We've been asked for a small self-driving cart that fetches the implements at throwing events, so officials stop jogging across the infield with a hammer in each hand. It follows an official out, gets loaded by hand, and drives itself back when someone presses a button. It has to take a 7.26 kg hammer or shot (balls up to 130 mm), discuses up to 221 mm across and 46 thick, or a javelin with a cord grip up to 38 mm. Call the payload 8 kg. A ball let go at the top of the load space mustn't break anything.

Top speed is 20 km/h, with two hours' work per charge. The tunnel ramp is 1 in 8: it must climb it and park on it, loaded. It crosses 15 mm cable covers, turns round within 4 m and mustn't tear the grass. Keep it under 50 kg empty so two people can lift it, and within 1,200 mm long, 650 wide and 1,250 high to suit our van and the gates. It works in rain. People will put a foot on the front, so allow 500 N there. The emergency stop follows ISO 13850, works at the cart and from a distance without relying on software, and halts it within 7 m from full speed on dry turf. A dead cart must still be pushable. The venues cleared us for 48 V and about 850 W rated.

We'll build ten a year. I want each one under €30,000 including sensors, with no more than €5,000 of tooling for the whole job. It's on television all day, so make it clean, white and friendly, with no screws showing on the body. We're a normal small special-vehicle builder: machining, fabrication, electronics and a paint booth in house, and the usual outside firms for castings, mouldings, laminates, printing, pressings, springs and coatings.

---

## What the grass, the ramp and the ball ask for

I size everything at the limits: 50 kg plus 8 kg is 58 kg, or 569 N, about 142 N a wheel. For a bump I take three times that, 430 N.

On the 1 in 8 ramp the slope pulls with 569 x 0.124 = 71 N. Turf drag at an assumed 8 % adds 45 N, so the drive must hold 116 N. A hammer ball let go at the rim falls 0.32 m onto the padding and brings about 25 J. A javelin point can come down on whatever lies under the bay.

## Steered wheels, because skidding tears turf

Four fixed wheels steered by speed difference would be simplest, but they scrub the grass at every turn. Castors shimmy at 20 km/h. I steer the front pair and drive the rear pair.

One central motor with a differential would sit where the load should go. Two hub motors leave the middle free. The wheelbase is 760 mm and the track 460 mm. With the crank at 30 degrees the inner wheel turns 33 and the outer 28, which gives a circle of about 3.6 m over the body.

The load goes in from above through a 432 x 310 mm opening. A drawer or a side door would need a latch and a second hand. The battery lies under the bay and slides out to the left. Data electronics stand ahead of the bay and power electronics behind it.

## Driving and stopping on two wheels

Each motor gives 6 N m rated and 15 N m peak on a 90 mm tyre radius. Rated, the pair pushes 2 x 6 / 0.09 = 133 N against the 116 N needed. At 590 rpm the robot does 20 km/h.

The stop brakes electrically at 2.7 m/s2: 5.56² / (2 x 2.7) = 5.7 m. At 58 kg that asks 7 N m of each motor, under its peak. The button and the radio stop act on the drivers' safe stop inputs through a safety relay, with no software between, and the steering stays live.

Spring-applied brakes of 4 N m back this up and hold the robot when parked: 2 x 4 / 0.09 = 89 N against 71 N on the ramp. A lever behind the rear panel frees both, so that a dead robot can be pushed. The control board holds them open at half voltage to save power. But 89 N is too little in hand, so parking on the ramp is missed: the front wheels must get brakes of 4 N m too, 4 x 4 / 0.09 = 178 N in all. Their axles stand still, so these must be ring-shaped, round the hubs inside the empty drums. Still to be worked out are whether 4 N m and a cable release go into the 30 mm of depth there, and how the knuckle keeps the ring from turning. They are to drop at once in a stop and share the lever.

Each drive shaft runs in two 6202 bearings with centres 25 mm apart. The outer one sees 430 x 36.5 / 25 = 628 N. A sideways knock of 300 N at the tread adds 300 x 90 / 25 = 1,080 N. Together that is still under half its static rating of about 3.7 kN.

## Steering that survives a kerb

The tyre's middle runs 45 mm outboard of the kingpin. Turning both wheels at a standstill takes at most about 2 x 0.7 x 142 x 0.045 = 9 N m. The gear motor is rated at 10 N m. Its clutch slips at 18 N m, so a wheel that strikes something spares the gears.

A 60 mm crank and two tie rods join the motor to the knuckles. Double wishbones in front and trailing arms behind give 15 mm of travel each way. The body's hem is 35 mm up, so 20 mm remains with all four wheels at full bump. Arms, knuckles and carriers are milled from 6061-T6. At ten robots a year a casting pattern for each would eat the tooling money.

## Catching a ball, holding a javelin

Three 20 mm layers of pierced PE foam stop the ball. At 35 mm deep a 130 mm ball bears on about 10,400 mm2, of which some 56 % is foam. At 0.2 MPa that is 1.2 kN. Two more layers form the cradle: a 136 mm pocket for the ball and two slots for discuses on edge. A 1.5 mm aluminium shield over the battery faces a javelin's point.

The javelin stands in a cup with a steel insert and leans in a fork at the top of a slim tube rest. The fork's two sprung jaws yield both ways, so one hand is enough. The rest is 8 x 1 mm tube, and I want it to spring back from 65 N at the head. With 615 mm above the clamp, each rail sees 32.5 x 615 / 34.4 = 580 MPa. Soft tube would stay bent, so it is 42CrMo4, hardened after welding.

## A body without moulds

Ten bodies a year can't pay for moulds within €5,000. The white shell is therefore twelve sintered nylon sections with a 2.5 mm skin, pegged, bonded, filled and painted as one. The alternative was a laminate from a single mould, but every rim, cowl and turret part would want its own mould too.

The black side and end panels are laser-cut ABS, bent hot and held by magnets, so no screw shows. The frame is welded 20 x 20 x 2 mm 6063 tube with rivet nuts. The floor and the decks inside the body are laser-cut 5052 sheet.

Each bumper's chin has two posts, screwed to the floor and carried on up to the deck by aluminium pillars. A foot's 500 N on the lip, 63 mm ahead of the posts, makes 31.5 N m. Over the 145 mm from floor to deck that is about 217 N at each.

## Seeing, and keeping dry

A lidar stands on the turret above three stereo cameras, and the range and ground sensors look ahead. Lid, rim, plinth and rear deck sit on foam seals or behind curbs. The open bay drains through the floor.

Motors, brakes, sensors, drivers, contactors, computer and battery are bought. Supply leads run along the left side, and data and the stop button's leads along the right, in combs on the frame's posts. Each brake's lead keeps to its own side. Nothing crosses the bay. Motor leads flex on their run forward beside the arm.

## Order of building

Frame and floor come first, then the steering unit as one block between its bulkheads, then the front corners. The rear drives are built on the bench, hung with their arms, and get their tyres last. Decks, racks, harness, tub and foam follow. The finished shell is lowered over the chassis, then chins, turret, rest and battery go on. Four screws under plugs free the lidar and cameras.

## Check against the brief

- Payload 8 kg and implement sizes: met. The throat is 40 mm wide for the 38 mm grip, the pocket 136 for a 130 mm ball, and each slot 48 for a 46 mm discus.
- Dropped ball: to be tested; a 130 mm ball uses about 35 mm of the 60 mm of padding, a 110 mm one some 42. The nylon tip cup stands bare, so its rim must be padded and tried too.
- 20 km/h: met by the motors at 590 rpm, where turf drag asks 2 N m of each, rated 6.
- Two hours: in doubt at steady full speed, to be tested. That takes about 250 W at the wheels plus some 110 W of electronics, before motor losses. At 80 % motor efficiency it is 420 W. At 13 x 3.6 = 46.8 V a 15 Ah pack holds 702 Wh and would last 1.7 hours, so the pack has 20 Ah: 936 Wh, or 2.2 hours. That tenth in hand rests on a guessed drag and a new pack, so the draw must be measured and the pack's size settled before release. Its 13 x 4 cells of 5 Ah stand upright in five rows of up to 11, about 242 x 110 mm, which leaves room for the protection board in the 280 x 160 mm case.
- Ramp: climbing met on drive force at 58 kg; parking missed, since 89 N of brake force is too little over the 71 N until the front brakes are worked out; grip on a wet ramp to be tested.
- Cable covers, 15 mm: missed when the body pitches. With the body level at full bump 20 mm is left. With the front down and the rear at full droop, the bumper's corners come down to about 15 mm. That leaves nothing over a cover, so the hem of fenders and chins must be raised, then tested.
- Turning circle: met, about 3.6 m of the 4 m.
- Turf damage: to be tested.
- Mass: in doubt. The parts come to about 47 kg, 6.1 kg of it the pack, and the leads to some 1 kg more. That makes 48 kg, but front brakes would add about 2 kg and use up the 50, so trailing arms and bulkheads must be lightened and the first one must be weighed.
- Size: met. About 1,060 mm long and 1,108 high; 528 wide, or about 575 with the wheels at full lock, within 1,200, 1,250 and 650.
- Stop within 7 m: missed if the electric braking fails; otherwise in doubt, to be tested on turf. The 5.7 m needs 58 x 2.7 = 157 N from the rear wheels alone. Braking leaves them some 225 N of load, so the turf must give a grip of about 0.7. Radio, relay and drivers have only 1.3 m, or 0.23 s, to respond. If the electric braking fails, the spring brakes alone need about 11 m, which misses the target. With front brakes, 178 N on four wheels would stop it in about 6 m even so (58 x 5.56² / (2 x 178) = 5.0 m, and some 1 m before all four bite), at a grip of 89 / 217 = 0.41 behind. In a normal stop they would leave the rear wheels 157 - 89 = 68 N, a grip of 0.3.
- ISO 13850: wired as a category 1 stop, to be assessed. The ramp runs in the drivers' firmware: the buyer must be asked if that counts as software. If so, all four spring brakes must drop at once.
- Pushing a dead robot: the release lever frees the wheels. Steering it means turning the dead motor through its 100:1 gear, so how well it can be guided is to be tested; if it can't, the crank needs a hand release.
- Foot on the front, and rain: to be tested. First the M5 joint between each post and pillar must be worked out: it takes 217 / 2 x 0.056 = 6 N m.
- No screws showing: met on the white body; the rim's six and the rest's six show inside the bay.
- 48 V and about 850 W: met. 700 W drive, 40 W steering and about 110 W for the rest.
- €30,000 and the tooling limit: not costed. Sintered, laser-cut and milled parts serve both, since none needs a mould. Bending formers and jigs count as tooling; all must be priced before release.
- Following and driving back: sensors and return button are drawn; the software isn't shown and must be tried.

Two more trade-offs remain. The arm that carries the lidar's cap hides about 28 degrees straight behind. So the controller bars reversing; the cart can turn round forwards, and from a fence it is pulled back by hand with the brakes freed. There is no anti-roll bar, so the controller lowers the top speed with steering angle. The parts put the loaded centre of gravity some 0.24 m up. Taken at 0.3 m, the cart tips at 9.81 x 0.23 / 0.3 = 7.5 m/s2 sideways, which at full lock, on a radius of 0.76 / tan 30° = 1.3 m, is 11 km/h. I allow 3 m/s2: 7 km/h at full lock, and 20 km/h only on a radius above 10.3 m. Trials with a load start from there and settle the limit.

The front brakes and the raised hem are not in the model that follows, and release waits for them. Reverse lock and turning speeds are set in the controller before the first drive.

design.py (build123d, millimetres) builds the pieces and their assembly, and ends with product, the parts list, where each made piece names the folder of its shop programs. Its other words: bodies: what moves as one, the first standing still; joins: how the copies of a body hold; joints: a tree, each at 0 in the pose drawn; flexible: thin and springy; stops: copies that meet at the end of a range; loops: pins that close a linkage; rolls: how it runs on the floor; springs: their two ends; cables: drawn only; order: each copy with the way it comes from, and how far; show: about six seconds of the product at work; along: threaded on before the wire is fixed; bends: pressed aside as the other moves; carries: the load of its use; yearly: how many are made in a year; spec: the ratings, loads, sizes and flows of such a product; drives: what moves each axis; tools: tool points with their payload; tolerances: datums, sizes and fits that matter, by piece. Part 1 of 6:

FILE: design.py
"""A self-driving cart that fetches throwing implements. Nose toward -x, left side toward -y."""
import functools
import math

from build123d import *


# Axes
AXLE_X, HUB_Z, WHEEL_Y = 380, 90, 230  # wheelbase 760, track 460
TYRE_R, TYRE_W, TREAD_BLOCKS = HUB_Z, 50, 36
KINGPIN_Y, STEER = 185, 30  # 45 inboard of the wheel's middle; crank angle each way
BUMP = 15  # wheel travel each way

# White body: a cabin with rounded edges and a swelling over each wheel, alike at all four corners
SHELL, WALL, HEM_Z, ROOF_Z = 2.5, 3, 35, 545
NOSE_X, WAIST_Z, NOSE_LEAN, NOSE_CROWN, BUMPER_TUCK = 509, 200, 3, 10, 13
COWL_X, COWL_Z, COWL_SLOPE, CROWN_Z = 458, 480, 36, 550
SIDE_Y, TUMBLEHOME, SILL_TUCK = 240, 8, 8
BROW_BLEND, ROOF_BLEND, PILLAR_BLEND, CANT_BLEND = 32, 53, 68, 96
LIP_Y, LIP_LEAN, FLANK_SLOPE, ARCH_R, ARCH_BEVEL, ARCH_BACK_Y = 258, 4, 0.36, 107, 5, 246
FENDER_X, FENDER_Z, FENDER_UP, FENDER_DOWN, FENDER_SWEEP, FENDER_EDGE, FENDER_BLEND = 535, 128, 158, 220, 0.42, 26, 30
SEAM_X, SEAM_Z = 185, 335  # the body is bonded from sections that fit the sintering chamber
PEG_D, PEG_L, PEG_SLOT = 5, 6, 1  # two tapered pegs locate each seam, one in a round socket and one in a slot
PILLAR_PEGS, BUMPER_PEGS = [(425, 220, SEAM_Z), (470, 190, SEAM_Z)], [(497, 0, 158), (497, 0, 182)]
ROOF_PEGS, SILL_PEGS = [(SEAM_X, 182, 529), (SEAM_X, 214, 498)], [(SEAM_X, 230, 44), (SEAM_X, 229, 57)]
SIDE_WINDOW = [(235, 66, 2), (235, 200, 50), (403, 297, 35), (403, 410, 50), (305, 481, 70)]  # x, z, radius
END_WINDOW = [(105, 205, 60), (169, 240, 38), (179, 430, 0)]  # y, z, radius
COWL_PLAN = [(320, 112, 0), (336, 156, 40), (392, 175, 80), (560, 235, 0)]  # x, y, radius
CHIN_ARCH = [(230, HEM_Z - 4, 0), (163, 40, 55), (122, 92, 150), (48, 148, 28)]  # y, z, radius
ROOF_HOLE = [(400, 104, 0), (227.5, 104, 6), (227.5, 162.5, 8)]
LEDGE, LEDGE_T, GAP, SIDE_GAP = 10, 3, 0.5, 1.5  # the black panels lie on a ledge

# Black panels
PANEL_T = 3
PANEL_Y, PANEL_ROLL_Z, PANEL_ROLL_R = 227, 330, 1150
FACE_X, FACE_Z, FACE_HALF, BROW_Z, BROW_R, SEAM_SLOPE, SEAM_RUN, COWL_R, COWL_END = 488, 205, 175, 440, 50, 40, 49, 300, 13
MAGNET_D, MAGNET_T, STRIKER_D, STRIKER_T, STRIKER_ROOM = 12, 3, 16, 1, 22  # a striker finds its magnet 3 mm off centre
SIDE_MAGNETS, END_MAGNETS = [(216, 85), (385, 317), (285, 462)], [(151, 262), (157, 400)]
BODY_LUGS, LUG_D, LUG_FLOOR, NOTCH_W = {222: 20, 462: 12}, 26, 5, 60  # height and standoff of the four M5 a side into the posts
PULL_Z, STOP_SLOPE, STOP_PAD_T, BUTTON_HOLE = 222, 34, 5, 22.3
GUTTER_HALF, UPSTAND_X, FOAM_T = FACE_HALF - LEDGE - 1.5, 327, 2  # foam strips of 3, squeezed
BEAD_Y, BEAD_W = 85, 3

# Chin and nose pod
CHIN_BACK, CHIN_Z = 464, 60
CHIN_FEET, CHIN_POST_D, CHIN_POST_TOP, CHIN_WEB, CHIN_WEB_X = [(466, -54), (466, 54)], 14, 134, 4, 502
POD_MOUTH, POD_THROAT = [(70, 77, 14), (40, 140, 17)], [(25, 96, 11), (18, 132, 14)]  # y, z, radius
POD_X, POD_LEAN, POD_FLOOR_X, POD_EYE_Z, POD_EYE_D = 526, 8, 494, 114, 30

# Bay rim, light band, turret
RIM_Z, RIM_Y, RIM_REAR, RIM_SPLIT = 574, 170, 234, -100  # two sections
RIM_PLAN = [(-399, 0, 260), (-387, 72, 45), (-217, RIM_Y, 90)]
BAY_FRONT, BAY_REAR, BAY_Y = -212, 220, 155
BAND_Z, BAND_H, BAND_T, BAND_PROUD, BAND_JOINTS = 558, 13, 4, 1, (-305, -192)
BAND_END, BAND_LEAD, BAND_LEAD_SLOPE = RIM_REAR - 10, 15, 55  # the band parts where the rim does
RIM_WALL = BAND_T + 1.5
PLINTH_X, PLINTH_Y, PLINTH_Z, PLINTH_REAR, SLOT_Z = -394, 102, 513, -262, 530
PLINTH_SEAM_X, PLINTH_EYELETS = -358, [(-40, 514), (40, 514)]
LIDAR_X, LIDAR_D, LIDAR_H, LIDAR_PEGS = -326, 103, 72, 88.9  # puck lidar: 1/4-20 thread and two dowel holes
WINDOW_Z, WINDOW_H = 20, 40
CAMERA_X, CAMERA_Z, CAMERA_W, CAMERA_H, CAMERA_DEEP, CAMERA_SPLAY = -382, 589, 90, 25, 25, 60
FACET_Y, FACET_RUN, SIDE_CAMERA_RUN, HOUSING_REAR = 63, 130, 70, -252
COLLAR_DEEP, GROOVE_AT, GROOVE_W, GROOVE_DEEP, CORD_D = 7, 4.5, 2, 1.2, 1.5  # an O-ring round each camera, squeezed by a fifth
LID_Z, LID_TOP = 607, 617
RING_Z, RING_H, RING_D, CAP_TOP, ARM_X, ARM_FOOT_X = 698, 14, 98, 719, -254, -224
LID_SCREWS, LID_BOSS_Z = [(x, s * y) for x, y in ((-365, 58), (-272, 86)) for s in (-1, 1)], 603  # from above, under flush plugs
TURRET_SCREWS, TURRET_SEAT, PLUG_D = [(x, s * y) for x, y in ((-367, 43), (-285, 80)) for s in (-1, 1)], 562, 10  # plugged, under the camera housing
PLINTH_PEGS, PLINTH_PEG_HOLE = [(-330, -95), (-330, 95)], 4
ARM_SCREWS, BUTTONS_AT = [(-236, -9), (-236, 9)], [(-52, 592), (52, 592)]  # return and reset
TURRET_DUCT, TURRET_WINDOW = (-312, -257, -24, 24), [(-254, 66, 10), (-350, 66, 10), (-356, 40, 10)]  # the sensor leads go down here
CURB_T, CURB_H, WEEP_Y = 1.5, 8, 72

# Rear deck, antenna post, isolator, javelin rest
DECK_X, DECK_Y, DECK_Z = 330, 108, 560
POST_AT, POST_D, POST_TOP, ANTENNA_D = (307, 40), 30, 664, 66
KEY_AT, KEY_TURN = (308, -36), -20
DECK_LEGS, LEG_SEAT, ANTENNA_HOLE = [(304, -86), (304, 86)], 548, 10
REST_X, REST_Z, REST_LEAN, REST_L, REST_Y, ROD_D, ROD_WALL, HOOP_R = 80, 205, 20, 916, 42.5, 8, 1, 14
RUNGS, RUNG_D, CLAMP_SCREW_Y = (423, 671), 6, 20
HEAD_FRONT, HEAD_BACK, HEAD_W, HEAD_T, JAVELIN_X, THROAT, SEAT_D, HEAD_PLATE_T = -68, 34, 100, 14, -29, 40, 44, 2  # a javelin's cord grip is up to 38 thick
HEAD_SCREWS = [(14, -10), (14, 10)]
JAW_X, JAW_Y, JAW_L, JAW_TAIL, JAW_W, JAW_T, JAW_PIN, JAW_SWING = 6, 28, 53, 24, 10, 4, 3, 20
JAW_IN, JAW_OUT, JAW_RAMP = 45, 25, 16  # the slopes that a shaft meets on its way in and out
JAW_SEAT, JAW_WIRE, JAW_SPRING_D, JAW_COILS, JAW_SPRING_L, JAW_SPRING_FREE = (19, 3), 0.5, 4, 20, 26, 35  # 5.8 N shut, 10 N open
TIP_D, TIP_MOUTH, TIP_TOP, TIP_FOOT, TIP_DRAIN, TIP_ANGLE = 20, 19, 4, -14, 3, 60  # the tip cup's steel insert, along the javelin

# Frame of welded 20 x 20 x 2 tube with countersunk rivet nuts, floor and decks
TUBE, TUBE_WALL, POST_X, POST_Y, BEARER_Y = 20, 2, 240, 175, 70
LOW_Z, MID_Z, TOP_Z = 55, 180, 486  # middles of the tubes
HORN_L, HORN_Y = 86, {-1: BEARER_Y, 1: 95}  # two horns under the front deck carry the front axle, two under the power deck the rear chin
HORN_SCREWS = {e: [(e * 326, s * y) for s in (-1, 1)] for e, y in HORN_Y.items()}
FRAME_HOLE, SHELL_HOLE = 6, 6.6  # for M5, wide enough for a welded frame and a bonded body
PLATE_T, FLOOR_T, POWER_RACK_T, CLINCH_D = 3, 1.5, 2, {3: 4.2, 4: 5.4, 5: 6.4}
FLOOR_TOP, DECK_UNDER, ROOF_PLATE_Z = LOW_Z - TUBE / 2, MID_Z + TUBE / 2, TOP_Z + TUBE / 2
DECK_TOP, ROOF_PLATE_TOP = DECK_UNDER + PLATE_T, ROOF_PLATE_Z + PLATE_T
CROSS_SCREW_Y, RIM_SCREWS_X, TUB_SCREWS_X = 45, (-150, 0, 150), (-150, 45)
SUPPORTS, SUPPORT_D, PILLAR_D = [(-338, -128), (-338, 128)], 10, 12
PILLAR_TAP, MOTOR_PLATE_TAP, SHAFT_TAP = 14, 12, 10  # depths of blind threads
TUB_T, TUB_TOP, TUB_FRONT, TUB_REAR, TUB_R, TUB_CLEAR = 3, 530, -220, POST_X - TUBE / 2, 12, 2
TUB_Y, SHIELD_T = POST_Y - TUBE / 2 - TUB_CLEAR, 1.5
LAYER_T, PAD_LAYERS, CRADLE_LAYERS, BALL_AT, BALL_POCKET, BRIDGE_PITCH = 20, 3, 2, (-90, 0), 136, 60  # hammers and shots are 95 to 130 across
DISCUS_SLOT, DISCUS_Y, PAD_HOLE, PAD_PITCH = (170, 48), 112, 36, 48

# Front suspension and steering
PIVOT_Y, PIVOT_DZ, WISHBONE_L, WISHBONE_T, FORK_HALF = 55, 35, 100, 16, 21
BULKHEAD_X, BULKHEAD_T, BULKHEAD_SCREW_Y = 30, 8, 30
CARRIER_HALF, CARRIER_JAW, CARRIER_TOP, KNUCKLE_HALF, KNUCKLE_NOSE = 10, 23, 33, 13, 18
PIN_D, STUD_D, STUB_D, PLAY, END_PLAY, LEAD_IN = 8, 12, 16, 0.05, 0.15, 0.4
CLIPS = {8: (6, 12, 0.7), 12: (9, 18.5, 1.1), 16: (12, 23, 1.3)}  # DIN 6799 by shaft: groove, outside, thickness
WISHBONE_HALF, KNUCKLE_TOP = BULKHEAD_X - 1 - END_PLAY, CARRIER_JAW - 1 - END_PLAY  # less the bushes' flanges
DAMPER_L, DAMPER_OFFSET, DAMPER_STROKE, DAMPER_EYE_W, DAMPER_ARM = 125, 32, 8, 12, 55
DAMPER_RISE = math.sqrt(DAMPER_L**2 - DAMPER_OFFSET**2)
SPRING_WIRE, SPRING_D, SPRING_SEAT, SPRING_L, SPRING_FREE = 4, 31, 24, 77, 85.5
FRONT_COILS, REAR_COILS, BUMPER_D, BUMPER_L = 5.5, 7.5, 19, 18  # 24 and 18 N/mm carry the loaded robot at mid travel; the bump rubber takes the last half
CRANK_L, CRANK_T, CRANK_FOOT, BALL_Y, BALL_SPACER = 60, 8, -20, 170, 3
STEER_STOP_Y = 35  # the crank meets the bulkhead's window 2 degrees past its range
MOTOR_Z, MOTOR_PLATE_T, MOTOR_PLATE_Y, MOTOR_PCD, MOTOR_SCREW_Y, MOTOR_SHAFT = 118, 8, 36, 44, 28, 12
DOWEL_D, DOWEL_L, DOWEL_Y, DOWEL_DEEP = 4, 16, 18, 9  # line the bulkheads up on the motor plate; their holes are reamed through both at assembly
ROD_END_H, ROD_END_THREAD, ROD_END_W = 30, 12, 9  # M6 female rod end, ISO 12240-4 series K
BALL_Z = CRANK_T / 2 + BALL_SPACER + ROD_END_W / 2
LEG_Y = 18  # inner face of a wishbone's legs
LONG_SPACER, SHORT_SPACER = (2 * (half - END_PLAY) for half in (BULKHEAD_X, LEG_Y))

# Wheels and hub motors, measured outward from the wheel's middle plane
DRUM_D, DRUM_BORE, DRUM_FLOOR, DRUM_FACE, HUB_PILOT, HUB_PCD, HUB_FLANGE_D, HUB_BACK, HUB_FACE = 125, 118, 12, 16, 42, 54, 64, 5, 14
BEARING_BORE, BEARING_D, BEARING_W = 15, 35, 11  # 6202-2RS
BEARING_SEAT, AXLE_WASHER_T = BEARING_D - 0.02, 3  # N7
FRONT_BEARINGS, REAR_BEARINGS = (-24, 3), (-42, -17)
STATOR_D, STATOR_BORE, STACK = 105, 66, (-17, 7)
ARM_IN, ARM_T, ARM_BOSS, ARM_PIN, ARM_PIVOT_D, CARRIER_PCD, CARRIER_SINK = -44, 16, 24, (58, 28), 16, 56, 6
HOUSING_D, HOUSING_WALL, HOUSING_L, HOUSING_BUSH = 25, 4, 80, 17  # the trailing arm's pivot, welded to post and upright
BRAKE_D, BRAKE_L, BRAKE_PCD, BRAKE_BORE, BRAKE_HUB_L, FRICTION_T = 87, 36.3, 72, 14, 18, 3
RELEASE_R, BOWDEN_SEAT = 72, 12  # the brake's hand release
SHAFT_END, AXLE_END, MAGNET_STEM, SENSOR_PITCH, SENSOR_T, SENSOR_PLATE_T, LEAD_R, LEAD_HOLE = -69.5, 29, 18, 32, 6, 5, 43, 14
COLLAR_T, END_TURNS, WINDING_GAP = 2, 3.3, 2
SEAL_BORE, SEAL_D, SEAL_W, LAND_END, LAND_WALL = 106, 120, 4, -20, 2  # the lip runs 2.4 and 2.8 from the ends of its land
KEY_W, KEY_L, KEY_DEEP, KEY_PROUD, HUB_KEY, BRAKE_KEY = 5, 16, 3, 2.3, 4.5, -56  # DIN 6885 keys and their middles
PIVOT_X, REAR_DAMPER_Y, DAMPER_LEAN, BRACKET_T, BRACKET_GAP = POST_X - (TUBE + HOUSING_D) / 2, 168, 22, 8, DAMPER_EYE_W + 0.4
ARM_SPACER, UPRIGHT_Y = WHEEL_Y + ARM_IN - REAR_DAMPER_Y - DAMPER_EYE_W / 2, POST_Y + TUBE - HOUSING_L

# Electrics. A unit is (length, width, height, plugs); on the two upright racks it stands at (across, up), on a deck at (x, y)
BATTERY, BATTERY_X, BATTERY_Z, RUNNER_L = (280, 160, 86), -40, 80, 320  # the pack slides out on two runners, over the left sill's ledge
STRAP_T, STRAP_W, STRAP_Z, STRAP_SCREW_X, RUNNER_SCREW = 3, 20, 100, 149, (112, 102)
RACK_Z, RACK_HALF, RACK_HIGH, MOUNT_H, MOUNTS_UP, RACK_SCREWS_UP = 355, 185, 95, 15, (-80, 0, 80), (-80, 80)
COMPUTER, WHEEL_DRIVER, STEER_DRIVER, CONVERTER = (130, 110, 46, 11), (100, 66, 30, 6), (66, 44, 22, 5), (56, 50, 22, 4)
RADIO, IMU, FUSE, CONTACTOR, RESISTOR, BUS = (70, 40, 22, 1), (30, 30, 14, 1), (56, 22, 22, 2), (56, 40, 46, 5), (34, 15, 15, 2), (134, 26, 20, 9)
CHOPPER, CHARGE_FUSE, RELEASE, RELEASE_SWING = (90, 50, 26, 2), (56, 36, 22, 2), (70, 26, 22, 2), 60
EAR, EAR_T, PLUG_H = 12, 3, 6
COMPUTER_AT, STEER_DRIVER_AT, RADIO_AT, IMU_AT, BOARD_AT = (-55, 25), (105, -62), (-85, -68), (5, -65), (98, 30)
WHEEL_DRIVERS_AT, CONVERTERS_AT = [(-90, -50), (90, -50)], [(-95, 45), (0, 45), (95, 45)]
FUSE_AT, CONTACTORS_AT, RESISTOR_AT, BUS_AT = (348, -92), [(400, -86), (400, 0)], (448, -94), (354, 34)
CHOPPER_AT, CHARGE_FUSE_AT, RELEASE_AT, BOWDEN_Y = (170, 80), (165, -95), (460, 0), 28
BOARD, BOARD_T, BOARD_R, BOARD_INSET, STANDOFF_H, BOARD_PLUG_H = (130, 90), 1.6, 3, 5, 8, 10
BOARD_ROWS = {-37: {"radio": -39.5, "coils": -9.5, "right brake": 10, "left brake": 27, "24 V": 45}, -9: {"stop": -52, "chopper": -38, "reset": -26}, 9: {"right drive": -50, "left drive": -31},
              37: {"CAN in": -45, "CAN out": -27, "button": -9, "ring": 9, "band": 27, "5 V": 45}}
BOARD_SLOTS = [(-56.5, 55.5, -43.5, -30.5), (-60, -20, -15, 15), (-56.5, 55.5, 30.5, 43.5)]
BOARD_PLUGS = {name: (u, v) for v, row in BOARD_ROWS.items() for name, u in row.items()}
HOOD_T, HOOD_H, REGULATOR_AT, REGULATOR_H = 1.6, 12, (48.5, -2), 16
FAN, FAN_H, FAN_PITCH, GUARD_T, FILTER_T, FANS_AT = 60, 25, 50, 1.5, 5, [(-286, 0), (428, 94)]  # the front one blows in, the rear one out
DECK_END, DECK_HALF, DUCT_X, DUCT, DRAIN_AT, DRAIN_D, DRAIN_WALL = 478, 136, 282, (40, 140), (150, 0), 12, 1.5
DECK_LEADS, GROMMET_D = [(-446, 0), (-282, 45)], 16  # of range sensor and crank encoder; their plugs pass the holes
APRON_X, APRON_Y, APRON_T, APRON_R, APRON_EARS = 255, 218, 2, 117, [(272, 125), (468, 125)]
COMB_Z, COMB_PITCH, COMB_LANES, LANE_Y = 290, 8, 7, 192  # the harness runs along both sides through combs on the posts
COMB_BACK, COMB_MOUTH, FINGER_L, FINGER_T, FINGER_W, BARB_L = 2, 2.5, 13, 1, 8, 2  # the fingers spring apart for leads of 3 to 5


# ---------------------------------------------------------------- features

ADD, CUT, KEEP = Mode.ADD, Mode.SUBTRACT, Mode.INTERSECT
X, Y, Z = Vector(1, 0, 0), Vector(0, 1, 0), Vector(0, 0, 1)
SIDES = (-1, 1)
PLAN, ACROSS, ALONG = Plane.XY, Plane.YZ, Plane.XZ  # sketches in (x, y), (y, z) and (x, z); the last looks toward -y


def sin(degrees):
    return math.sin(math.radians(degrees))


def cos(degrees):
    return math.cos(math.radians(degrees))


def tan(degrees):
    return math.tan(math.radians(degrees))


def circle_of(diameter, count, start=0):
    return [(diameter / 2 * cos(start + 360 * k / count), diameter / 2 * sin(start + 360 * k / count)) for k in range(count)]


def corners(points):
    """Each corner of a polygon: its place, its radius, and the ways back and on."""
    spots = [Vector(p[0], p[1]) for p in points]
    for k, p in enumerate(points):
        yield spots[k], (p[2] if len(p) > 2 else 0), (spots[k - 1] - spots[k]).normalized(), (spots[(k + 1) % len(spots)] - spots[k]).normalized()


def outline(points):
    """A closed wire through corners (u, v) or (u, v, radius)."""
    stops, edges = [], []
    for at, r, back, on in corners(points):
        half = back.get_angle(on) / 2
        run = r / tan(half)
        stops.append((at + back * run, at + (back + on).normalized() * (r / sin(half) - r) if r else None, at + on * run))
    for (start, middle, end), (following, _, _) in zip(stops, stops[1:] + stops[:1]):
        if middle is not None:
            edges.append(Edge.make_three_point_arc(start, middle, end))
        if (following - end).length > 1e-4:
            edges.append(Edge.make_line(end, following))
    return Wire(edges)


def grown(points, by):
    """The polygon with every side moved outward."""
    turn = math.copysign(1, sum(a[0] * b[1] - a[1] * b[0] for a, b in zip(points, points[1:] + points[:1])))
    out = []
    for at, r, back, on in corners(points):
        first, second = Vector(-back.Y, back.X) * turn, Vector(on.Y, -on.X) * turn
        spot = at + (first + second) * (by / (1 + first.dot(second)))
        out.append((spot.X, spot.Y, max(r + by * math.copysign(1, on.cross(back).Z * turn), 0.5) if r else 0))
    return out


def twin_u(half):
    """A polygon from its half on the side u > 0."""
    return [*half, *((-p[0], *p[1:]) for p in reversed(half) if p[0])]


def twin_v(half):
    """A polygon from its half on the side v > 0."""
    return [*half, *((p[0], -p[1], *p[2:]) for p in reversed(half) if p[1])]


def oblong(u0, u1, v0, v1, r=0):
    return [(u0, v0, r), (u1, v0, r), (u1, v1, r), (u0, v1, r)]


def centred(wide, high, r=0, u=0, v=0):
    return oblong(u - wide / 2, u + wide / 2, v - high / 2, v + high / 2, r)


def prism(plane, points, low, high):
    return Solid.extrude(Face(plane.offset(low) * outline(points)), plane.z_dir * (high - low))


def blend(*sections, ruled=True):
    """A loft through (plane, points) sections."""
    return Solid.make_loft([plane * outline(points) for plane, points in sections], ruled)


def pad(plane, points, low, high, mode=ADD):
    """Extrudes a sketch between two heights over its plane."""
    add(prism(plane, points, low, high), mode=mode)


def block(x0, x1, y0, y1, z0, z1, mode=ADD):
    pad(PLAN, oblong(x0, x1, y0, y1), z0, z1, mode)


def bosses(plane, spots, d, low, high, mode=ADD):
    add([Solid.make_cylinder(d / 2, abs(high - low), Plane(plane.from_local_coords((u, v, min(low, high))), plane.x_dir, plane.z_dir)) for u, v in spots], mode=mode)


def holes(plane, spots, d, low, high):
    bosses(plane, spots, d, low, high, CUT)


def turned(profile, mode=ADD, plane=PLAN):
    """Revolves (diameter, height) or (diameter, height, radius) corners about the plane's normal."""
    add(plane * Solid.revolve(Face(Plane.XZ * outline([(p[0] / 2, *p[1:]) for p in profile])), 360, Axis.Z), mode=mode)


def bores(plane, spots, d, low, high):
    """Reamed holes with a lead-in at each mouth."""
    mouth = d + 2 * LEAD_IN
    for u, v in spots:
        turned([(0, low), (mouth, low), (d, low + LEAD_IN), (d, high - LEAD_IN), (mouth, high), (0, high)], CUT, plane.shift_origin(plane.from_local_coords((u, v))))


def facing(origin, normal, x_dir=None):
    """A frame with its z along the normal."""
    normal = Vector(normal)
    return Plane(Vector(origin), x_dir or (Y if abs(normal.X) > 0.7 else X), normal)


ORIGIN, TURN, HERE = [(0, 0)], Rot(Z=180), Location()


# ---------------------------------------------------------------- white body

def rounded_off(a, b, size):
    """Two faces, given as distances, that meet in a rounded edge."""
    return max(a, b) + max(size - abs(a - b), 0) ** 2 / (4 * size)


def off_skin(x, y, z):
    """How far a point of the quarter x, y > 0 lies outside the body's skin."""
    crowned = x + NOSE_CROWN * (y / FACE_HALF) ** 2
    nose = crowned - NOSE_X + tan(NOSE_LEAN) * (z - WAIST_Z) + BUMPER_TUCK * (max(WAIST_Z - z, 0) / 100) ** 2
    cowl = (crowned - COWL_X) * sin(COWL_SLOPE) + (z - COWL_Z) * cos(COWL_SLOPE)
    side = y - SIDE_Y + TUMBLEHOME * (max(z - WAIST_Z, 0) / (COWL_Z - WAIST_Z)) ** 2 + SILL_TUCK * (max(75 - z, 0) / 40) ** 2
    profile = rounded_off(nose, rounded_off(cowl, z - CROWN_Z, ROOF_BLEND), BROW_BLEND)
    cabin = rounded_off(profile, side, PILLAR_BLEND + (CANT_BLEND - PILLAR_BLEND) * (z / CROWN_Z) ** 2)
    from_arch = math.hypot(x - AXLE_X, max(z - HUB_Z, 0)) - ARCH_R - ARCH_BEVEL
    flank = y - LIP_Y - tan(LIP_LEAN) * (z - HUB_Z) + FLANK_SLOPE * rounded_off(from_arch, 0, 24)
    reach, ahead = FENDER_X - AXLE_X, max(x - AXLE_X + FENDER_SWEEP * rounded_off(WHEEL_Y - TYRE_W / 2 - y, 0, 60), 0)
    front = math.hypot(ahead, (z - FENDER_Z) * reach / (FENDER_UP if z > FENDER_Z else FENDER_DOWN)) - reach
    return -rounded_off(-cabin, -rounded_off(flank, front, FENDER_EDGE), FENDER_BLEND)


def waterline(z, inset):
    """The quarter's level section: a spline across the nose, round the corner and along the side."""
    def meet(x, y, angle):
        near, far = 0, 400
        for _ in range(22):
            run = (near + far) / 2
            near, far = (run, far) if off_skin(x + run * cos(angle), y + run * sin(angle), z) < -inset else (near, run)
        return Vector(x + run * cos(angle), y + run * sin(angle), z)

    eye_x, eye_y = meet(250, 100, 0).X - 85, meet(100, 0, 90).Y - 85
    points = [*(meet(eye_x, eye_y * k / 6, 0) for k in range(6)), *(meet(eye_x, eye_y, 7.5 * k) for k in range(12)),
              *(meet(eye_x * (1 - k / 18 * (0.6 + 0.4 * k / 18)), eye_y, 90) for k in range(19))]
    ends = [(points[1] - points[0]).length * Y, (points[-1] - points[-2]).length * -X]
    spline = Edge.make_spline(points, ends, parameters=list(range(len(points))), scale=False)
    return Wire([spline, Edge.make_line(points[-1], (0, 0, z)), Edge.make_line((0, 0, z), points[0])])


@functools.cache
def skin(inset):
    """The quarter as one solid, lofted through waterlines that close up toward the roof."""
    hem, knee, top, steps = HEM_Z - inset, 425, ROOF_Z - inset, 13
    levels = [hem + (knee - hem) * k / 26 for k in range(26)] + [knee + (top - knee) * sin(80 * k / steps) / sin(80) for k in range(steps + 1)]
    return Solid.make_loft([waterline(z, inset) for z in levels])


def inside_side_panel(depth):
    """All that lies deeper than that behind the side panel's face."""
    y, lean = PANEL_Y - depth, 12
    run = (PANEL_ROLL_R - depth) * tan(lean / 2)
    return prism(ACROSS, [(0, 0), (y, 0), (y, PANEL_ROLL_Z + run, PANEL_ROLL_R - depth), (y - 200 * sin(lean), PANEL_ROLL_Z + run + 200 * cos(lean)), (0, 700)], -600, 600)


def side_seat(x, z):
    """A frame on the back of the right side panel, looking out."""
    lean = math.degrees(math.asin(max(z - PANEL_ROLL_Z, 0) / (PANEL_ROLL_R - PANEL_T)))
    return facing((x, PANEL_Y - PANEL_ROLL_R + (PANEL_ROLL_R - PANEL_T) * cos(lean), z), (0, cos(lean), sin(lean)))


FACE = Plane((FACE_X + FACE_Z * tan(NOSE_LEAN), 0, 0), Y, (cos(NOSE_LEAN), 0, sin(NOSE_LEAN)))  # the end panel's flat, at the rear
BROW, UP_COWL = Vector(FACE_X - (BROW_Z - FACE_Z) * tan(NOSE_LEAN), 0, BROW_Z), Vector(-cos(SEAM_SLOPE), 0, sin(SEAM_SLOPE))
SEAM = Plane(BROW + UP_COWL * SEAM_RUN, Y, UP_COWL)  # between end panel and cowl


def end_profile(depth):
    """The side view of all that lies deeper than that behind end panel and cowl."""
    knee = SEAM.origin + UP_COWL * (COWL_R * tan((SEAM_SLOPE - COWL_END) / 2))
    return grown([(FACE.origin.X, 0), (BROW.X, BROW.Z, BROW_R), (knee.X, knee.Z, COWL_R), (knee.X - 200 * cos(COWL_END), knee.Z + 200 * sin(COWL_END)), (100, 0)], -depth)


def inside_end_panel(depth):
    return prism(ALONG, end_profile(depth), -300, 300)


def end_seat(y, z):
    return facing(FACE.from_local_coords((y, z, -PANEL_T)), FACE.z_dir)


def end_window(by, depth):
    """The room of end panel and cowl, grown by so much, from that depth outward."""
    with BuildPart() as room:
        pad(FACE, grown(twin_u([*END_WINDOW, (END_WINDOW[-1][0], 640)]), by), -260, 60)
        pad(PLAN, grown(twin_v(COWL_PLAN), by), 100, 600, KEEP)
        block(0, 600, -FACE_HALF - by, FACE_HALF + by, 100, 600, KEEP)
        add(inside_end_panel(depth), mode=CUT)
    return room.part


def end_bevel():
    """The white frame's slope down to end panel and cowl."""
    window, rise = twin_u(END_WINDOW), 36
    with BuildPart() as foot:
        block(400, 600, -20, 260, 120, BROW_Z - 45)
        add(blend((FACE, window), (FACE.offset(rise), grown(window, rise * 0.7))), mode=CUT)
    with BuildPart() as bevel:
        block(300, 540, -10, FACE_HALF + rise * 0.7, 160, 590)
        add(blend((ALONG.offset(-FACE_HALF), end_profile(0)), (ALONG.offset(-FACE_HALF - rise * 0.7), end_profile(-rise))), mode=CUT)
        add([inside_end_panel(0), foot.part], mode=CUT)
        pad(PLAN, twin_v(COWL_PLAN), 100, 600, KEEP)
    return bevel.part


def lug_y(z):
    return POST_Y + TUBE / 2 + BODY_LUGS[z]


def magnet_seats():
    return [*(side_seat(x, z) for x, z in SIDE_MAGNETS), *(end_seat(y, z) for y, z in END_MAGNETS)]


@functools.cache
def body_quarter():
    """The rear right quarter of the white body."""
    window, arch, axle = twin_u(SIDE_WINDOW), twin_u([(230, 0), *CHIN_ARCH]), [(AXLE_X, HUB_Z)]
    low, high = BODY_LUGS
    with BuildPart() as frames:  # left solid: the frames of the windows, the arch's lip, and a rib at each bonded seam
        down_to_hem = [(x, z if z > HUB_Z else 0, r) for x, z, r in window]
        add(blend(*((ALONG.offset(-y), grown(down_to_hem, by)) for y, by in ((190, LEDGE + 2), (PANEL_Y + 14, LEDGE + 2), (PANEL_Y + 44, LEDGE + 20)))))
        add(inside_side_panel(PANEL_T + LEDGE_T), mode=CUT)
        add(end_window(LEDGE + 4, PANEL_T + LEDGE_T))
        bosses(ALONG, axle, 2 * (ARCH_R + 11), -280, -ARCH_BACK_Y)
        pad(ACROSS, grown(twin_u([(198, 0), (198, HEM_Z + 0.3), *CHIN_ARCH[1:]]), WALL + 1), 488, 560)
        pad(PLAN, [(400, 222), (478, 168), (520, 168), (520, 260), (400, 260)], SEAM_Z - WALL, SEAM_Z + WALL)
        pad(ACROSS, [(212, 484), (250, 484), (250, 560), (163, 560), (163, 536)], SEAM_X - WALL, SEAM_X + WALL)
        block(486, 540, -5, WALL, 140, FACE_Z)
        block(POST_X - 4, POST_X + 4, lug_y(high), 250, high, 560)  # gusset of the upper lug
    with BuildPart() as openings:
        pad(ALONG, window, -280, -190)
        add(blend((ALONG.offset(-PANEL_Y), window), (ALONG.offset(-PANEL_Y - 40), grown(window, 24))))
        add(inside_side_panel(PANEL_T), mode=CUT)
        pad(ALONG, grown(window, -LEDGE), -250, -190)
        add([end_window(0, PANEL_T), end_bevel(), end_window(-LEDGE, 20)])
        pad(ACROSS, arch, 470, 560)
        pad(ACROSS, [(210, HEM_Z + 4.5), (229, HEM_Z + 4.5), (234, 54), (234, 57), (210, 57)], NOTCH_W / 2 + 5, SEAM_X - WALL)  # beside its notch the sill is a channel
        pad(ACROSS, [(205, 485), (225, 485), (222.5, 494), (205, 494)], -10, SEAM_X - 10)  # the roof rail's edge is a channel too
        block(-10, NOTCH_W / 2, 210, PANEL_Y - PANEL_T + 1, SIDE_WINDOW[0][1], HUB_Z)  # fingers reach up behind the sill and push the side panel off
        pad(PLAN, twin_v([*ROOF_HOLE, (-20, ROOF_HOLE[-1][1])]), ROOF_PLATE_TOP, 560)
        bosses(ALONG, axle, 2 * ARCH_R, -280, -200)
        turned([(0, -ARCH_BEVEL - 1), (2 * ARCH_R - 2, -ARCH_BEVEL - 1), (2 * ARCH_R + 30, 15 - ARCH_BEVEL), (0, 15 - ARCH_BEVEL)], plane=facing((AXLE_X, LIP_Y, HUB_Z), (0, cos(LIP_LEAN), -sin(LIP_LEAN))))
    with BuildPart() as lugs:
        for seat in magnet_seats():
            bosses(seat, ORIGIN, STRIKER_ROOM + 6, -7, -0.4)
        for z in BODY_LUGS:
            bosses(ALONG, [(POST_X, z)], LUG_D, -lug_y(z), -side_seat(POST_X, z + LUG_D / 2).origin.Y + 0.4)
        ledge = PANEL_Y - PANEL_T - 1
        pad(ACROSS, [(lug_y(low), low), (ledge, low), (ledge, low - 60), (ledge - 1, low - 60), (lug_y(low), low - 18)], POST_X - 9, POST_X + 9)
        block(POST_X - 8, POST_X + 8, lug_y(high), lug_y(high) + 15.5, high, high + 34)
    with BuildPart() as pockets:
        for seat in magnet_seats():
            bosses(seat, ORIGIN, MAGNET_D + 0.2, -MAGNET_T - STRIKER_T, 0)
            bosses(seat, ORIGIN, STRIKER_ROOM, -STRIKER_T, 1)
        for z in BODY_LUGS:
            bosses(ALONG, [(POST_X, z)], SHELL_HOLE, -POST_Y, -PANEL_Y)
            bosses(ALONG, [(POST_X, z)], 13, -lug_y(z) - LUG_FLOOR, -PANEL_Y)
    with BuildPart() as quarter:
        add(skin(0))
        add(skin(SHELL).cut(frames.part), mode=CUT)
        add(openings.part, mode=CUT)
        add(lugs.part)
        add(pockets.part, mode=CUT)
    return quarter.part


def pegs(spots, way, mode=ADD):
    """Two tapered pegs that stand on a seam, or the sockets that they go into; the second socket is a slot in line with the first."""
    d, length, taper = (PEG_D, PEG_L, 1.5) if mode == ADD else (PEG_D + 0.3, PEG_L + 1, 0.5)
    first, second = map(Vector, spots)
    for spot in spots if mode == ADD else [first]:
        turned([(0, -1), (d, -1), (d, length - 2), (d - taper, length), (0, length)], mode, facing(spot, way))
    if mode == CUT:
        pad(facing(second, way, first - second), centred(d + PEG_SLOT, d, d / 2), -1, length, CUT)


@functools.cache
def body_section(outer, upper):
    with BuildPart() as section:
        add(body_quarter())
        block(*((SEAM_X, 600) if outer else (-1, SEAM_X)), -1, 300, *((SEAM_Z, 600) if upper else (0, SEAM_Z)), KEEP)
        pegs(ROOF_PEGS if upper else SILL_PEGS, -X, ADD if outer else CUT)
        if outer:
            pegs(PILLAR_PEGS, Z, CUT if upper else ADD)
        else:
            mirror(about=Plane.YZ)
    return section.part


def mirrored(shape):
    with BuildPart() as other_hand:
        mirror(shape, about=Plane.XZ)
    return other_hand.part


def make_fender_a():
    with BuildPart() as fender:
        add(body_section(True, False))
        pegs(BUMPER_PEGS, -Y)
    return fender.part


def make_fender_b():
    with BuildPart() as fender:
        add(mirrored(body_section(True, False)))
        pegs(BUMPER_PEGS, -Y, CUT)
    return fender.part


def make_shoulder_a():
    return body_section(True, True)


def make_shoulder_b():
    return mirrored(make_shoulder_a())


def make_roof_rail():
    return body_section(False, True)


def make_sill():
    return body_section(False, False)


def make_arch_liner():
    """About the axle, z outward from the wheel's middle plane, y up."""
    lip, apron = ARCH_BACK_Y - WHEEL_Y, APRON_Y + 2 - WHEEL_Y
    with BuildPart() as liner:
        turned([(222, lip), (229, lip), (229, lip - 2), (242, 2), (242, -30), (238, -30), (238, 1), (222, lip - 2)])
        block(-130, 130, -130, -40, -60, 20, CUT)
        block(-130, 130, -130, DECK_TOP + APRON_T + 1.5 - HUB_Z, -60, apron, CUT)
    return liner.part


def make_apron_a():
    """Roofs the wheel well between deck and body, with a curb toward the electrics and a flap toward the middle.."""
    inner, top, axle = DECK_HALF - 2.5, DECK_TOP + APRON_T, [(AXLE_X, HUB_Z)]
    with BuildPart() as apron:
        block(APRON_X, DECK_END, inner, APRON_Y, DECK_TOP, top)
        block(APRON_X, DECK_END, inner, inner + APRON_T, top, top + 10)
        block(APRON_X, APRON_X + APRON_T, inner, APRON_Y, top, top + 10)
        bosses(ALONG, axle, 2 * APRON_R, -APRON_Y, -DECK_HALF - 14)
        holes(ALONG, axle, 2 * (APRON_R - APRON_T), -APRON_Y, -DECK_HALF - 14 - APRON_T)
        block(APRON_X, 600, 0, 300, -100, DECK_TOP, CUT)
        block(APRON_X, APRON_X + APRON_T, POST_Y + TUBE / 2 + 1, APRON_Y, HUB_Z + 35, DECK_TOP)
        for x, y in APRON_EARS:
            pad(PLAN, [(x - 7, y - 7, 6), (x + 7, y - 7, 6), (x + 7, inner), (x - 7, inner)], DECK_TOP, DECK_TOP + EAR_T)
        holes(PLAN, APRON_EARS, 4.5, DECK_TOP, DECK_TOP + EAR_T)
    return apron.part


def make_apron_b():
    return mirrored(make_apron_a())


# ---------------------------------------------------------------- black panels, chin, pod

def make_side_panel():
    with BuildPart() as panel:
        pad(ALONG, grown(twin_u(SIDE_WINDOW), -SIDE_GAP), -PANEL_Y - 1, -200)
        add(inside_side_panel(0), mode=KEEP)
        add(inside_side_panel(PANEL_T), mode=CUT)
    return panel.part


def end_skin(side):
    """The black end below (-1) or above (1) its seam."""
    with BuildPart() as sheet:
        add(end_window(-GAP, PANEL_T))
        add(inside_end_panel(0), mode=KEEP)
        pad(SEAM, centred(600, 900), side * GAP, side * 400, KEEP)
    return sheet.part


PULL_SLOT = centred(4, 14, 1.9, v=PULL_Z)


def make_front_panel():
    with BuildPart() as panel:
        add(end_skin(-1))
        pad(FACE, PULL_SLOT, -5, 1, CUT)
    return panel.part


def make_pull():
    with BuildPart() as pull:
        pad(PLAN, centred(3.8, 13.8, 1.8), -PANEL_T, 0)
        pad(ACROSS, [(-10, 0), (10, 0), (8, 3, 2), (-7, 9, 3)], -3, 3)
    return pull.part


@functools.cache
def cowl():
    """Bonded to the body's ledge. A gutter under the seam drains onto the aprons, and its lip backs the end panel."""
    lip = PANEL_T + 0.3
    with BuildPart() as sheet:
        add(end_skin(1))
        pad(Plane(SEAM.origin, UP_COWL, -Y), [(8, 2), (8, 12, 3), (-10, 12, 3), (-10, lip), (-8, lip), (-8, 10, 1), (6, 10, 1), (6, 2)], -GUTTER_HALF, GUTTER_HALF)
    return sheet.part


STOP_WAY = Vector(sin(STOP_SLOPE), 0, cos(STOP_SLOPE))
STOP = facing(SEAM.origin + SEAM.y_dir * COWL_R + STOP_WAY * (COWL_R + 0.5), STOP_WAY, Y)
COWL_EDGE = COWL_PLAN[0][0]


def under_deck(front):
    """The U on which the rear deck's edge is sealed."""
    return twin_v([(UPSTAND_X + WALL, DECK_Y), (front, DECK_Y), (front, DECK_Y - WALL), (UPSTAND_X, DECK_Y - WALL)])


def make_rear_cowl():
    """An upstand closes the step under the rear deck, and a keyed seat takes the 22 mm stop button.."""
    with BuildPart() as sheet:
        pad(PLAN, under_deck(COWL_EDGE + GAP), ROOF_PLATE_Z, ROOF_Z)
        add(inside_end_panel(1), mode=CUT)
        add(cowl())
        holes(PLAN, [KEY_AT], 31, ROOF_PLATE_TOP, ROOF_Z)
        bosses(STOP, ORIGIN, 36, -STOP_PAD_T, 0)
        holes(STOP, ORIGIN, BUTTON_HOLE, -STOP_PAD_T, 0)
        pad(STOP, oblong(-1.6, 1.6, 0, 13), -STOP_PAD_T, 0, CUT)
    return sheet.part


def plinth_plan(inset=0, rear=PLINTH_REAR):
    return grown(twin_v([(PLINTH_X, 0, 300), (PLINTH_X + 7, PLINTH_Y - 14, 12), (PLINTH_X + 30, PLINTH_Y, 14), (rear, PLINTH_Y)]), -inset)


def plinth_room(inset, rear=PLINTH_REAR):
    """All that lies so far inside the plinth's flared walls."""
    return blend(*((PLAN.offset(z), plinth_plan(inset + more, rear)) for z, more in ((ROOF_PLATE_Z - 10, 4), (PLINTH_Z, 4), (ROOF_Z - 3, 0), (ROOF_Z, 0))))


def make_front_cowl():
    """Drawn at the rear like its twin; a bead runs round the notch for the plinth, and a short rib forward from each of its corners."""
    nose = -PLINTH_X
    with BuildPart() as sheet:
        pad(PLAN, [(-x, y, r) for x, y, r in plinth_plan(-1)], ROOF_PLATE_Z, ROOF_Z)
        block(356, 420, -120, 120, 400, 600, KEEP)
        add(inside_end_panel(-2), mode=KEEP)
        for s in SIDES:
            pad(ALONG, [(nose - 12, PLINTH_Z - 20), (nose - 12, PLINTH_Z), (nose + 4, PLINTH_Z - 7, 12), (nose + 11, PLINTH_Z - 20)], s * BEAD_Y - BEAD_W / 2, s * BEAD_Y + BEAD_W / 2)
        add(inside_end_panel(1), mode=CUT)
        add(cowl())
        add(TURN * plinth_room(-GAP), mode=CUT)
    return sheet.part


@functools.cache
def make_plinth_seal():
    """In a groove of the plinth: it shuts the gap to the cowl's notch, and at each end the slot beside the white roof.."""
    slot = ROOF_HOLE[0][1]
    with BuildPart() as seal:
        add(plinth_room(-GAP))
        add(TURN * inside_end_panel(0), mode=KEEP)
        add(TURN * inside_end_panel(PANEL_T), mode=CUT)
        block(-COWL_EDGE, 0, -slot, slot, ROOF_PLATE_Z - 10, 600, CUT)
        block(-COWL_EDGE, WALL - COWL_EDGE, -slot, slot, ROOF_Z - 17, ROOF_Z)
        add(plinth_room(FOAM_T - GAP), mode=CUT)
    return seal.part


MOUTH = Plane((POD_X + POD_EYE_Z * tan(POD_LEAN), 0, 0), Y, (cos(POD_LEAN), 0, sin(POD_LEAN)))

def make_chin():
    """Drawn at the rear. It lines the bumper's arch and sweeps forward to a snout round the pod, over a thin lip.
    Two webbed posts are screwed fast between floor and deck, and bear a foot's 500 N on the lip."""
    def snout(inset):
        stations = [(back, 175, 62), (back + 16, 112, 54), (back + 31, 89, 49), (POD_X + 6, 78, 44)]
        return blend(*((ACROSS.offset(x - inset), grown(twin_u([(low, CHIN_Z + 7, 16), (high, 150, 20)]), -inset)) for x, low, high in stations), ruled=False)

    back, arch = CHIN_BACK + 14, twin_u([(230, 0), *CHIN_ARCH])
    lip = twin_v([(CHIN_BACK - 8, 158), (back + 12, 158, 12), (POD_X + 3, 84, 90)])
    with BuildPart() as lining:
        pad(ACROSS, grown(arch, -GAP), back, 560)
        pad(ACROSS, grown(arch, -GAP - 2), back, 560, CUT)
        block(back, 560, -1, 180, HEM_Z - 1, 200, KEEP)
        add(skin(SHELL), mode=KEEP)
        mirror(about=Plane.XZ)
    with BuildPart() as room:
        add(snout(WALL))
        pad(MOUTH, centred(400, 400), -8, 40, CUT)
        pad(ACROSS, grown(arch, -GAP - 2.5), CHIN_BACK, 560, KEEP)
    with BuildPart() as posts:
        for x, y in CHIN_FEET:
            pad(ALONG, [(x, CHIN_Z), (CHIN_WEB_X, CHIN_Z), (CHIN_WEB_X, CHIN_POST_TOP + 7), (back, CHIN_POST_TOP + 7), (back - 4, CHIN_POST_TOP), (x, CHIN_POST_TOP)], -y - CHIN_WEB / 2, -y + CHIN_WEB / 2)
            turned([(0, FLOOR_TOP), (CHIN_POST_D - 2, FLOOR_TOP), (CHIN_POST_D, FLOOR_TOP + 1), (CHIN_POST_D, CHIN_POST_TOP - 1), (CHIN_POST_D - 2, CHIN_POST_TOP), (0, CHIN_POST_TOP)], plane=facing((x, y, 0), Z))
    with BuildPart() as chin:
        add(snout(0))
        pad(MOUTH, centred(400, 400), -1.5, 40, CUT)
        block(back, back + WALL, -170, 170, CHIN_Z + 1, 152)
        add(room.part, mode=CUT)
        add(blend(*((PLAN.offset(CHIN_Z + up), grown(lip, -inset)) for up, inset in ((0, 7), (4, 0), (6, 0), (9, 5)))))
        pad(PLAN, grown(lip, -16), CHIN_Z, CHIN_Z + 5.5, CUT)
        pad(ACROSS, grown(arch, -GAP - 1), CHIN_BACK, 560, KEEP)
        add(lining.part)
        pad(ACROSS, grown(twin_u(POD_MOUTH), 0.2), back, 560, CUT)
        add(posts.part)
        holes(PLAN, CHIN_FEET, FRAME_HOLE, FLOOR_TOP, CHIN_POST_TOP)
    return chin.part


def make_pod():
    """A white funnel: the range sensor looks through the front one, the charging plug goes into the rear one."""
    mouth, throat = twin_u(POD_MOUTH), twin_u(POD_THROAT)
    with BuildPart() as pod:
        add(blend((ACROSS.offset(POD_FLOOR_X - 4), grown(throat, 4)), (ACROSS.offset(POD_X - 12), mouth), (ACROSS.offset(POD_X + 12), mouth)))
        pad(MOUTH, centred(400, 400), 0, 60, CUT)
        lips = [(y, z / cos(POD_LEAN), r) for y, z, r in grown(mouth, -2.5)]
        add(blend((ACROSS.offset(POD_FLOOR_X), throat), (MOUTH.offset(0.1), lips)), mode=CUT)
        holes(ACROSS, [(0, POD_EYE_Z)], POD_EYE_D + 0.4, POD_FLOOR_X - 5, POD_FLOOR_X + 1)
    return pod.part


# ---------------------------------------------------------------- bay rim, turret, rear deck, javelin rest

def rim_plan(by=0):
    return grown(twin_v([*RIM_PLAN, (RIM_REAR, RIM_Y, 10)]), by)


def camera_frames():
    """On each camera's face, looking out, x along its length."""
    def side_frame(s):
        at = (CAMERA_X + SIDE_CAMERA_RUN * sin(CAMERA_SPLAY), s * (FACET_Y + SIDE_CAMERA_RUN * cos(CAMERA_SPLAY)), CAMERA_Z)
        return facing(at, (-cos(CAMERA_SPLAY), s * sin(CAMERA_SPLAY), 0), (-s * sin(CAMERA_SPLAY), -cos(CAMERA_SPLAY), 0))

    return [facing((CAMERA_X, 0, CAMERA_Z), -X, -Y), side_frame(-1), side_frame(1)]


def tripod_spots():
    return [tuple(frame.from_local_coords((0, 0, -CAMERA_DEEP / 2)))[:2] for frame in camera_frames()]


BAND_LEADS = [RIM_SPLIT + e * BAND_LEAD for e in SIDES]


@functools.cache
def roof_seal():
    """A foam strip under the rim's outer wall: on plinth and roof, and at the rear up and over the deck.."""
    with BuildPart() as seal:
        pad(PLAN, rim_plan(WALL - RIM_WALL), ROOF_Z, ROOF_Z + FOAM_T)
        block(BAY_REAR, RIM_REAR + WALL - RIM_WALL, -DECK_Y - FOAM_T, DECK_Y + FOAM_T, ROOF_Z, DECK_Z + FOAM_T)
        pad(PLAN, rim_plan(-RIM_WALL), ROOF_Z, RIM_Z, CUT)
        block(BAY_REAR, RIM_REAR, -DECK_Y, DECK_Y, ROOF_Z, DECK_Z, CUT)
    return seal.part


@functools.cache
def whole_rim():
    wall = TUB_Y - TUB_T
    skirt = oblong(TUB_FRONT + TUB_T + 1.5, BAY_REAR + 3.5, 1.5 - wall, wall - 1.5, 12)
    with BuildPart() as groove:
        pad(PLAN, rim_plan(5), BAND_Z, BAND_Z + BAND_H)
        pad(PLAN, rim_plan(BAND_PROUD - BAND_T), BAND_Z, BAND_Z + BAND_H, CUT)
        block(BAND_END, 300, -200, 200, BAND_Z, RIM_Z, CUT)
    with BuildPart() as room:  # hollow from below, but for a rib at each end of a section
        pad(PLAN, rim_plan(-RIM_WALL), ROOF_Z, RIM_Z - WALL)
        pad(PLAN, grown(skirt, 0.2), ROOF_Z, RIM_Z, CUT)
        block(RIM_SPLIT - WALL, RIM_SPLIT + WALL, -200, 200, ROOF_Z, RIM_Z, CUT)
        holes(PLAN, TURRET_SCREWS, 16, ROOF_Z, RIM_Z)
        holes(PLAN, LID_SCREWS, 12, RIM_Z - 12, RIM_Z)
        holes(PLAN, tripod_spots(), 18, RIM_Z - 6, RIM_Z)
    with BuildPart() as rim:
        pad(PLAN, rim_plan(), ROOF_Z, RIM_Z)
        pad(PLAN, skirt, TUB_TOP - 8, ROOF_Z)  # a skirt and six springy tabs with a lead-in reach into the tub
        for x in RIM_SCREWS_X:
            pad(ACROSS, twin_u([(wall - 3, TOP_Z - 14), (wall, TOP_Z - 8), (wall, TOP_Z + 10), (wall - 2, TOP_Z + 24), (wall - 2, TUB_TOP)]), x - 15, x + 15)
        pad(PLAN, oblong(BAY_FRONT, BAY_REAR, -BAY_Y, BAY_Y, 10), TOP_Z - 20, RIM_Z, CUT)
        add([groove.part, room.part, roof_seal()], mode=CUT)
        block(RIM_REAR - RIM_WALL, RIM_REAR, -DECK_Y - GAP, DECK_Y + GAP, ROOF_Z, DECK_Z + GAP, CUT)  # laps over the rear deck
        holes(ALONG, [(x, TOP_Z) for x in RIM_SCREWS_X], SHELL_HOLE, -TUB_Y, TUB_Y)
        holes(PLAN, TURRET_SCREWS, 5.5, ROOF_Z, TURRET_SEAT)
        holes(PLAN, TURRET_SCREWS, PLUG_D, TURRET_SEAT, RIM_Z)
        holes(PLAN, LID_SCREWS, 5, RIM_Z - 10, RIM_Z)
        holes(PLAN, tripod_spots(), 14, RIM_Z - 4, RIM_Z)
        pad(PLAN, grown(oblong(*TURRET_DUCT, 8), CURB_T), RIM_Z, RIM_Z + CURB_H)  # the duct's curb stands up through the housing's floor
        pad(PLAN, oblong(*TURRET_DUCT, 8), ROOF_Z, RIM_Z + CURB_H, CUT)
        for x in BAND_LEADS:  # behind the band, for the leads that join its lengths
            for s in SIDES:
                pad(ALONG, centred(7, BAND_H - 2, 1, x, BAND_Z + BAND_H / 2 - 1), s * (RIM_Y - RIM_WALL), s * RIM_Y, CUT)
        pad(ACROSS, centred(17, 8, 1, v=BAND_Z + BAND_H / 2), RIM_PLAN[0][0], CAMERA_X, CUT)  # passes the light band's plug
    return rim.part


def rim_section(whole, e):
    """What lies before (-1) or behind (1) the split."""
    with BuildPart() as section:
        add(whole)
        block(RIM_SPLIT, e * 420, -200, 200, 400, 600, KEEP)
    return section.part


def make_rim_nose():
    return rim_section(whole_rim(), -1)


def make_rim_tail():
    return rim_section(whole_rim(), 1)


def make_nose_seal():
    return rim_section(roof_seal(), -1)


def make_tail_seal():
    return rim_section(roof_seal(), 1)


def make_light_band():
    """The length that stays on the rim's nose."""
    with BuildPart() as joints:
        for x in BAND_JOINTS:
            block(x - GAP, x + GAP, -200, 200, BAND_Z, RIM_Z)
        pad(PLAN, rim_plan(BAND_PROUD - GAP), BAND_Z, RIM_Z, CUT)
    with BuildPart() as band:
        pad(PLAN, rim_plan(BAND_PROUD), BAND_Z, BAND_Z + BAND_H)
        pad(PLAN, rim_plan(BAND_PROUD - BAND_T), BAND_Z, BAND_Z + BAND_H, CUT)
        block(RIM_SPLIT - GAP / 2, 300, -200, 200, BAND_Z, RIM_Z, CUT)
        add(joints.part, mode=CUT)
    return band.part


def make_tail_band():
    return plate(oblong(RIM_SPLIT + GAP / 2, BAND_END, -BAND_T / 2, BAND_T / 2), BAND_H)


GROUND_EYE = facing((PLINTH_X + 16, 0, SLOT_Z), -X, -Y)  # the floor of the plinth's recess
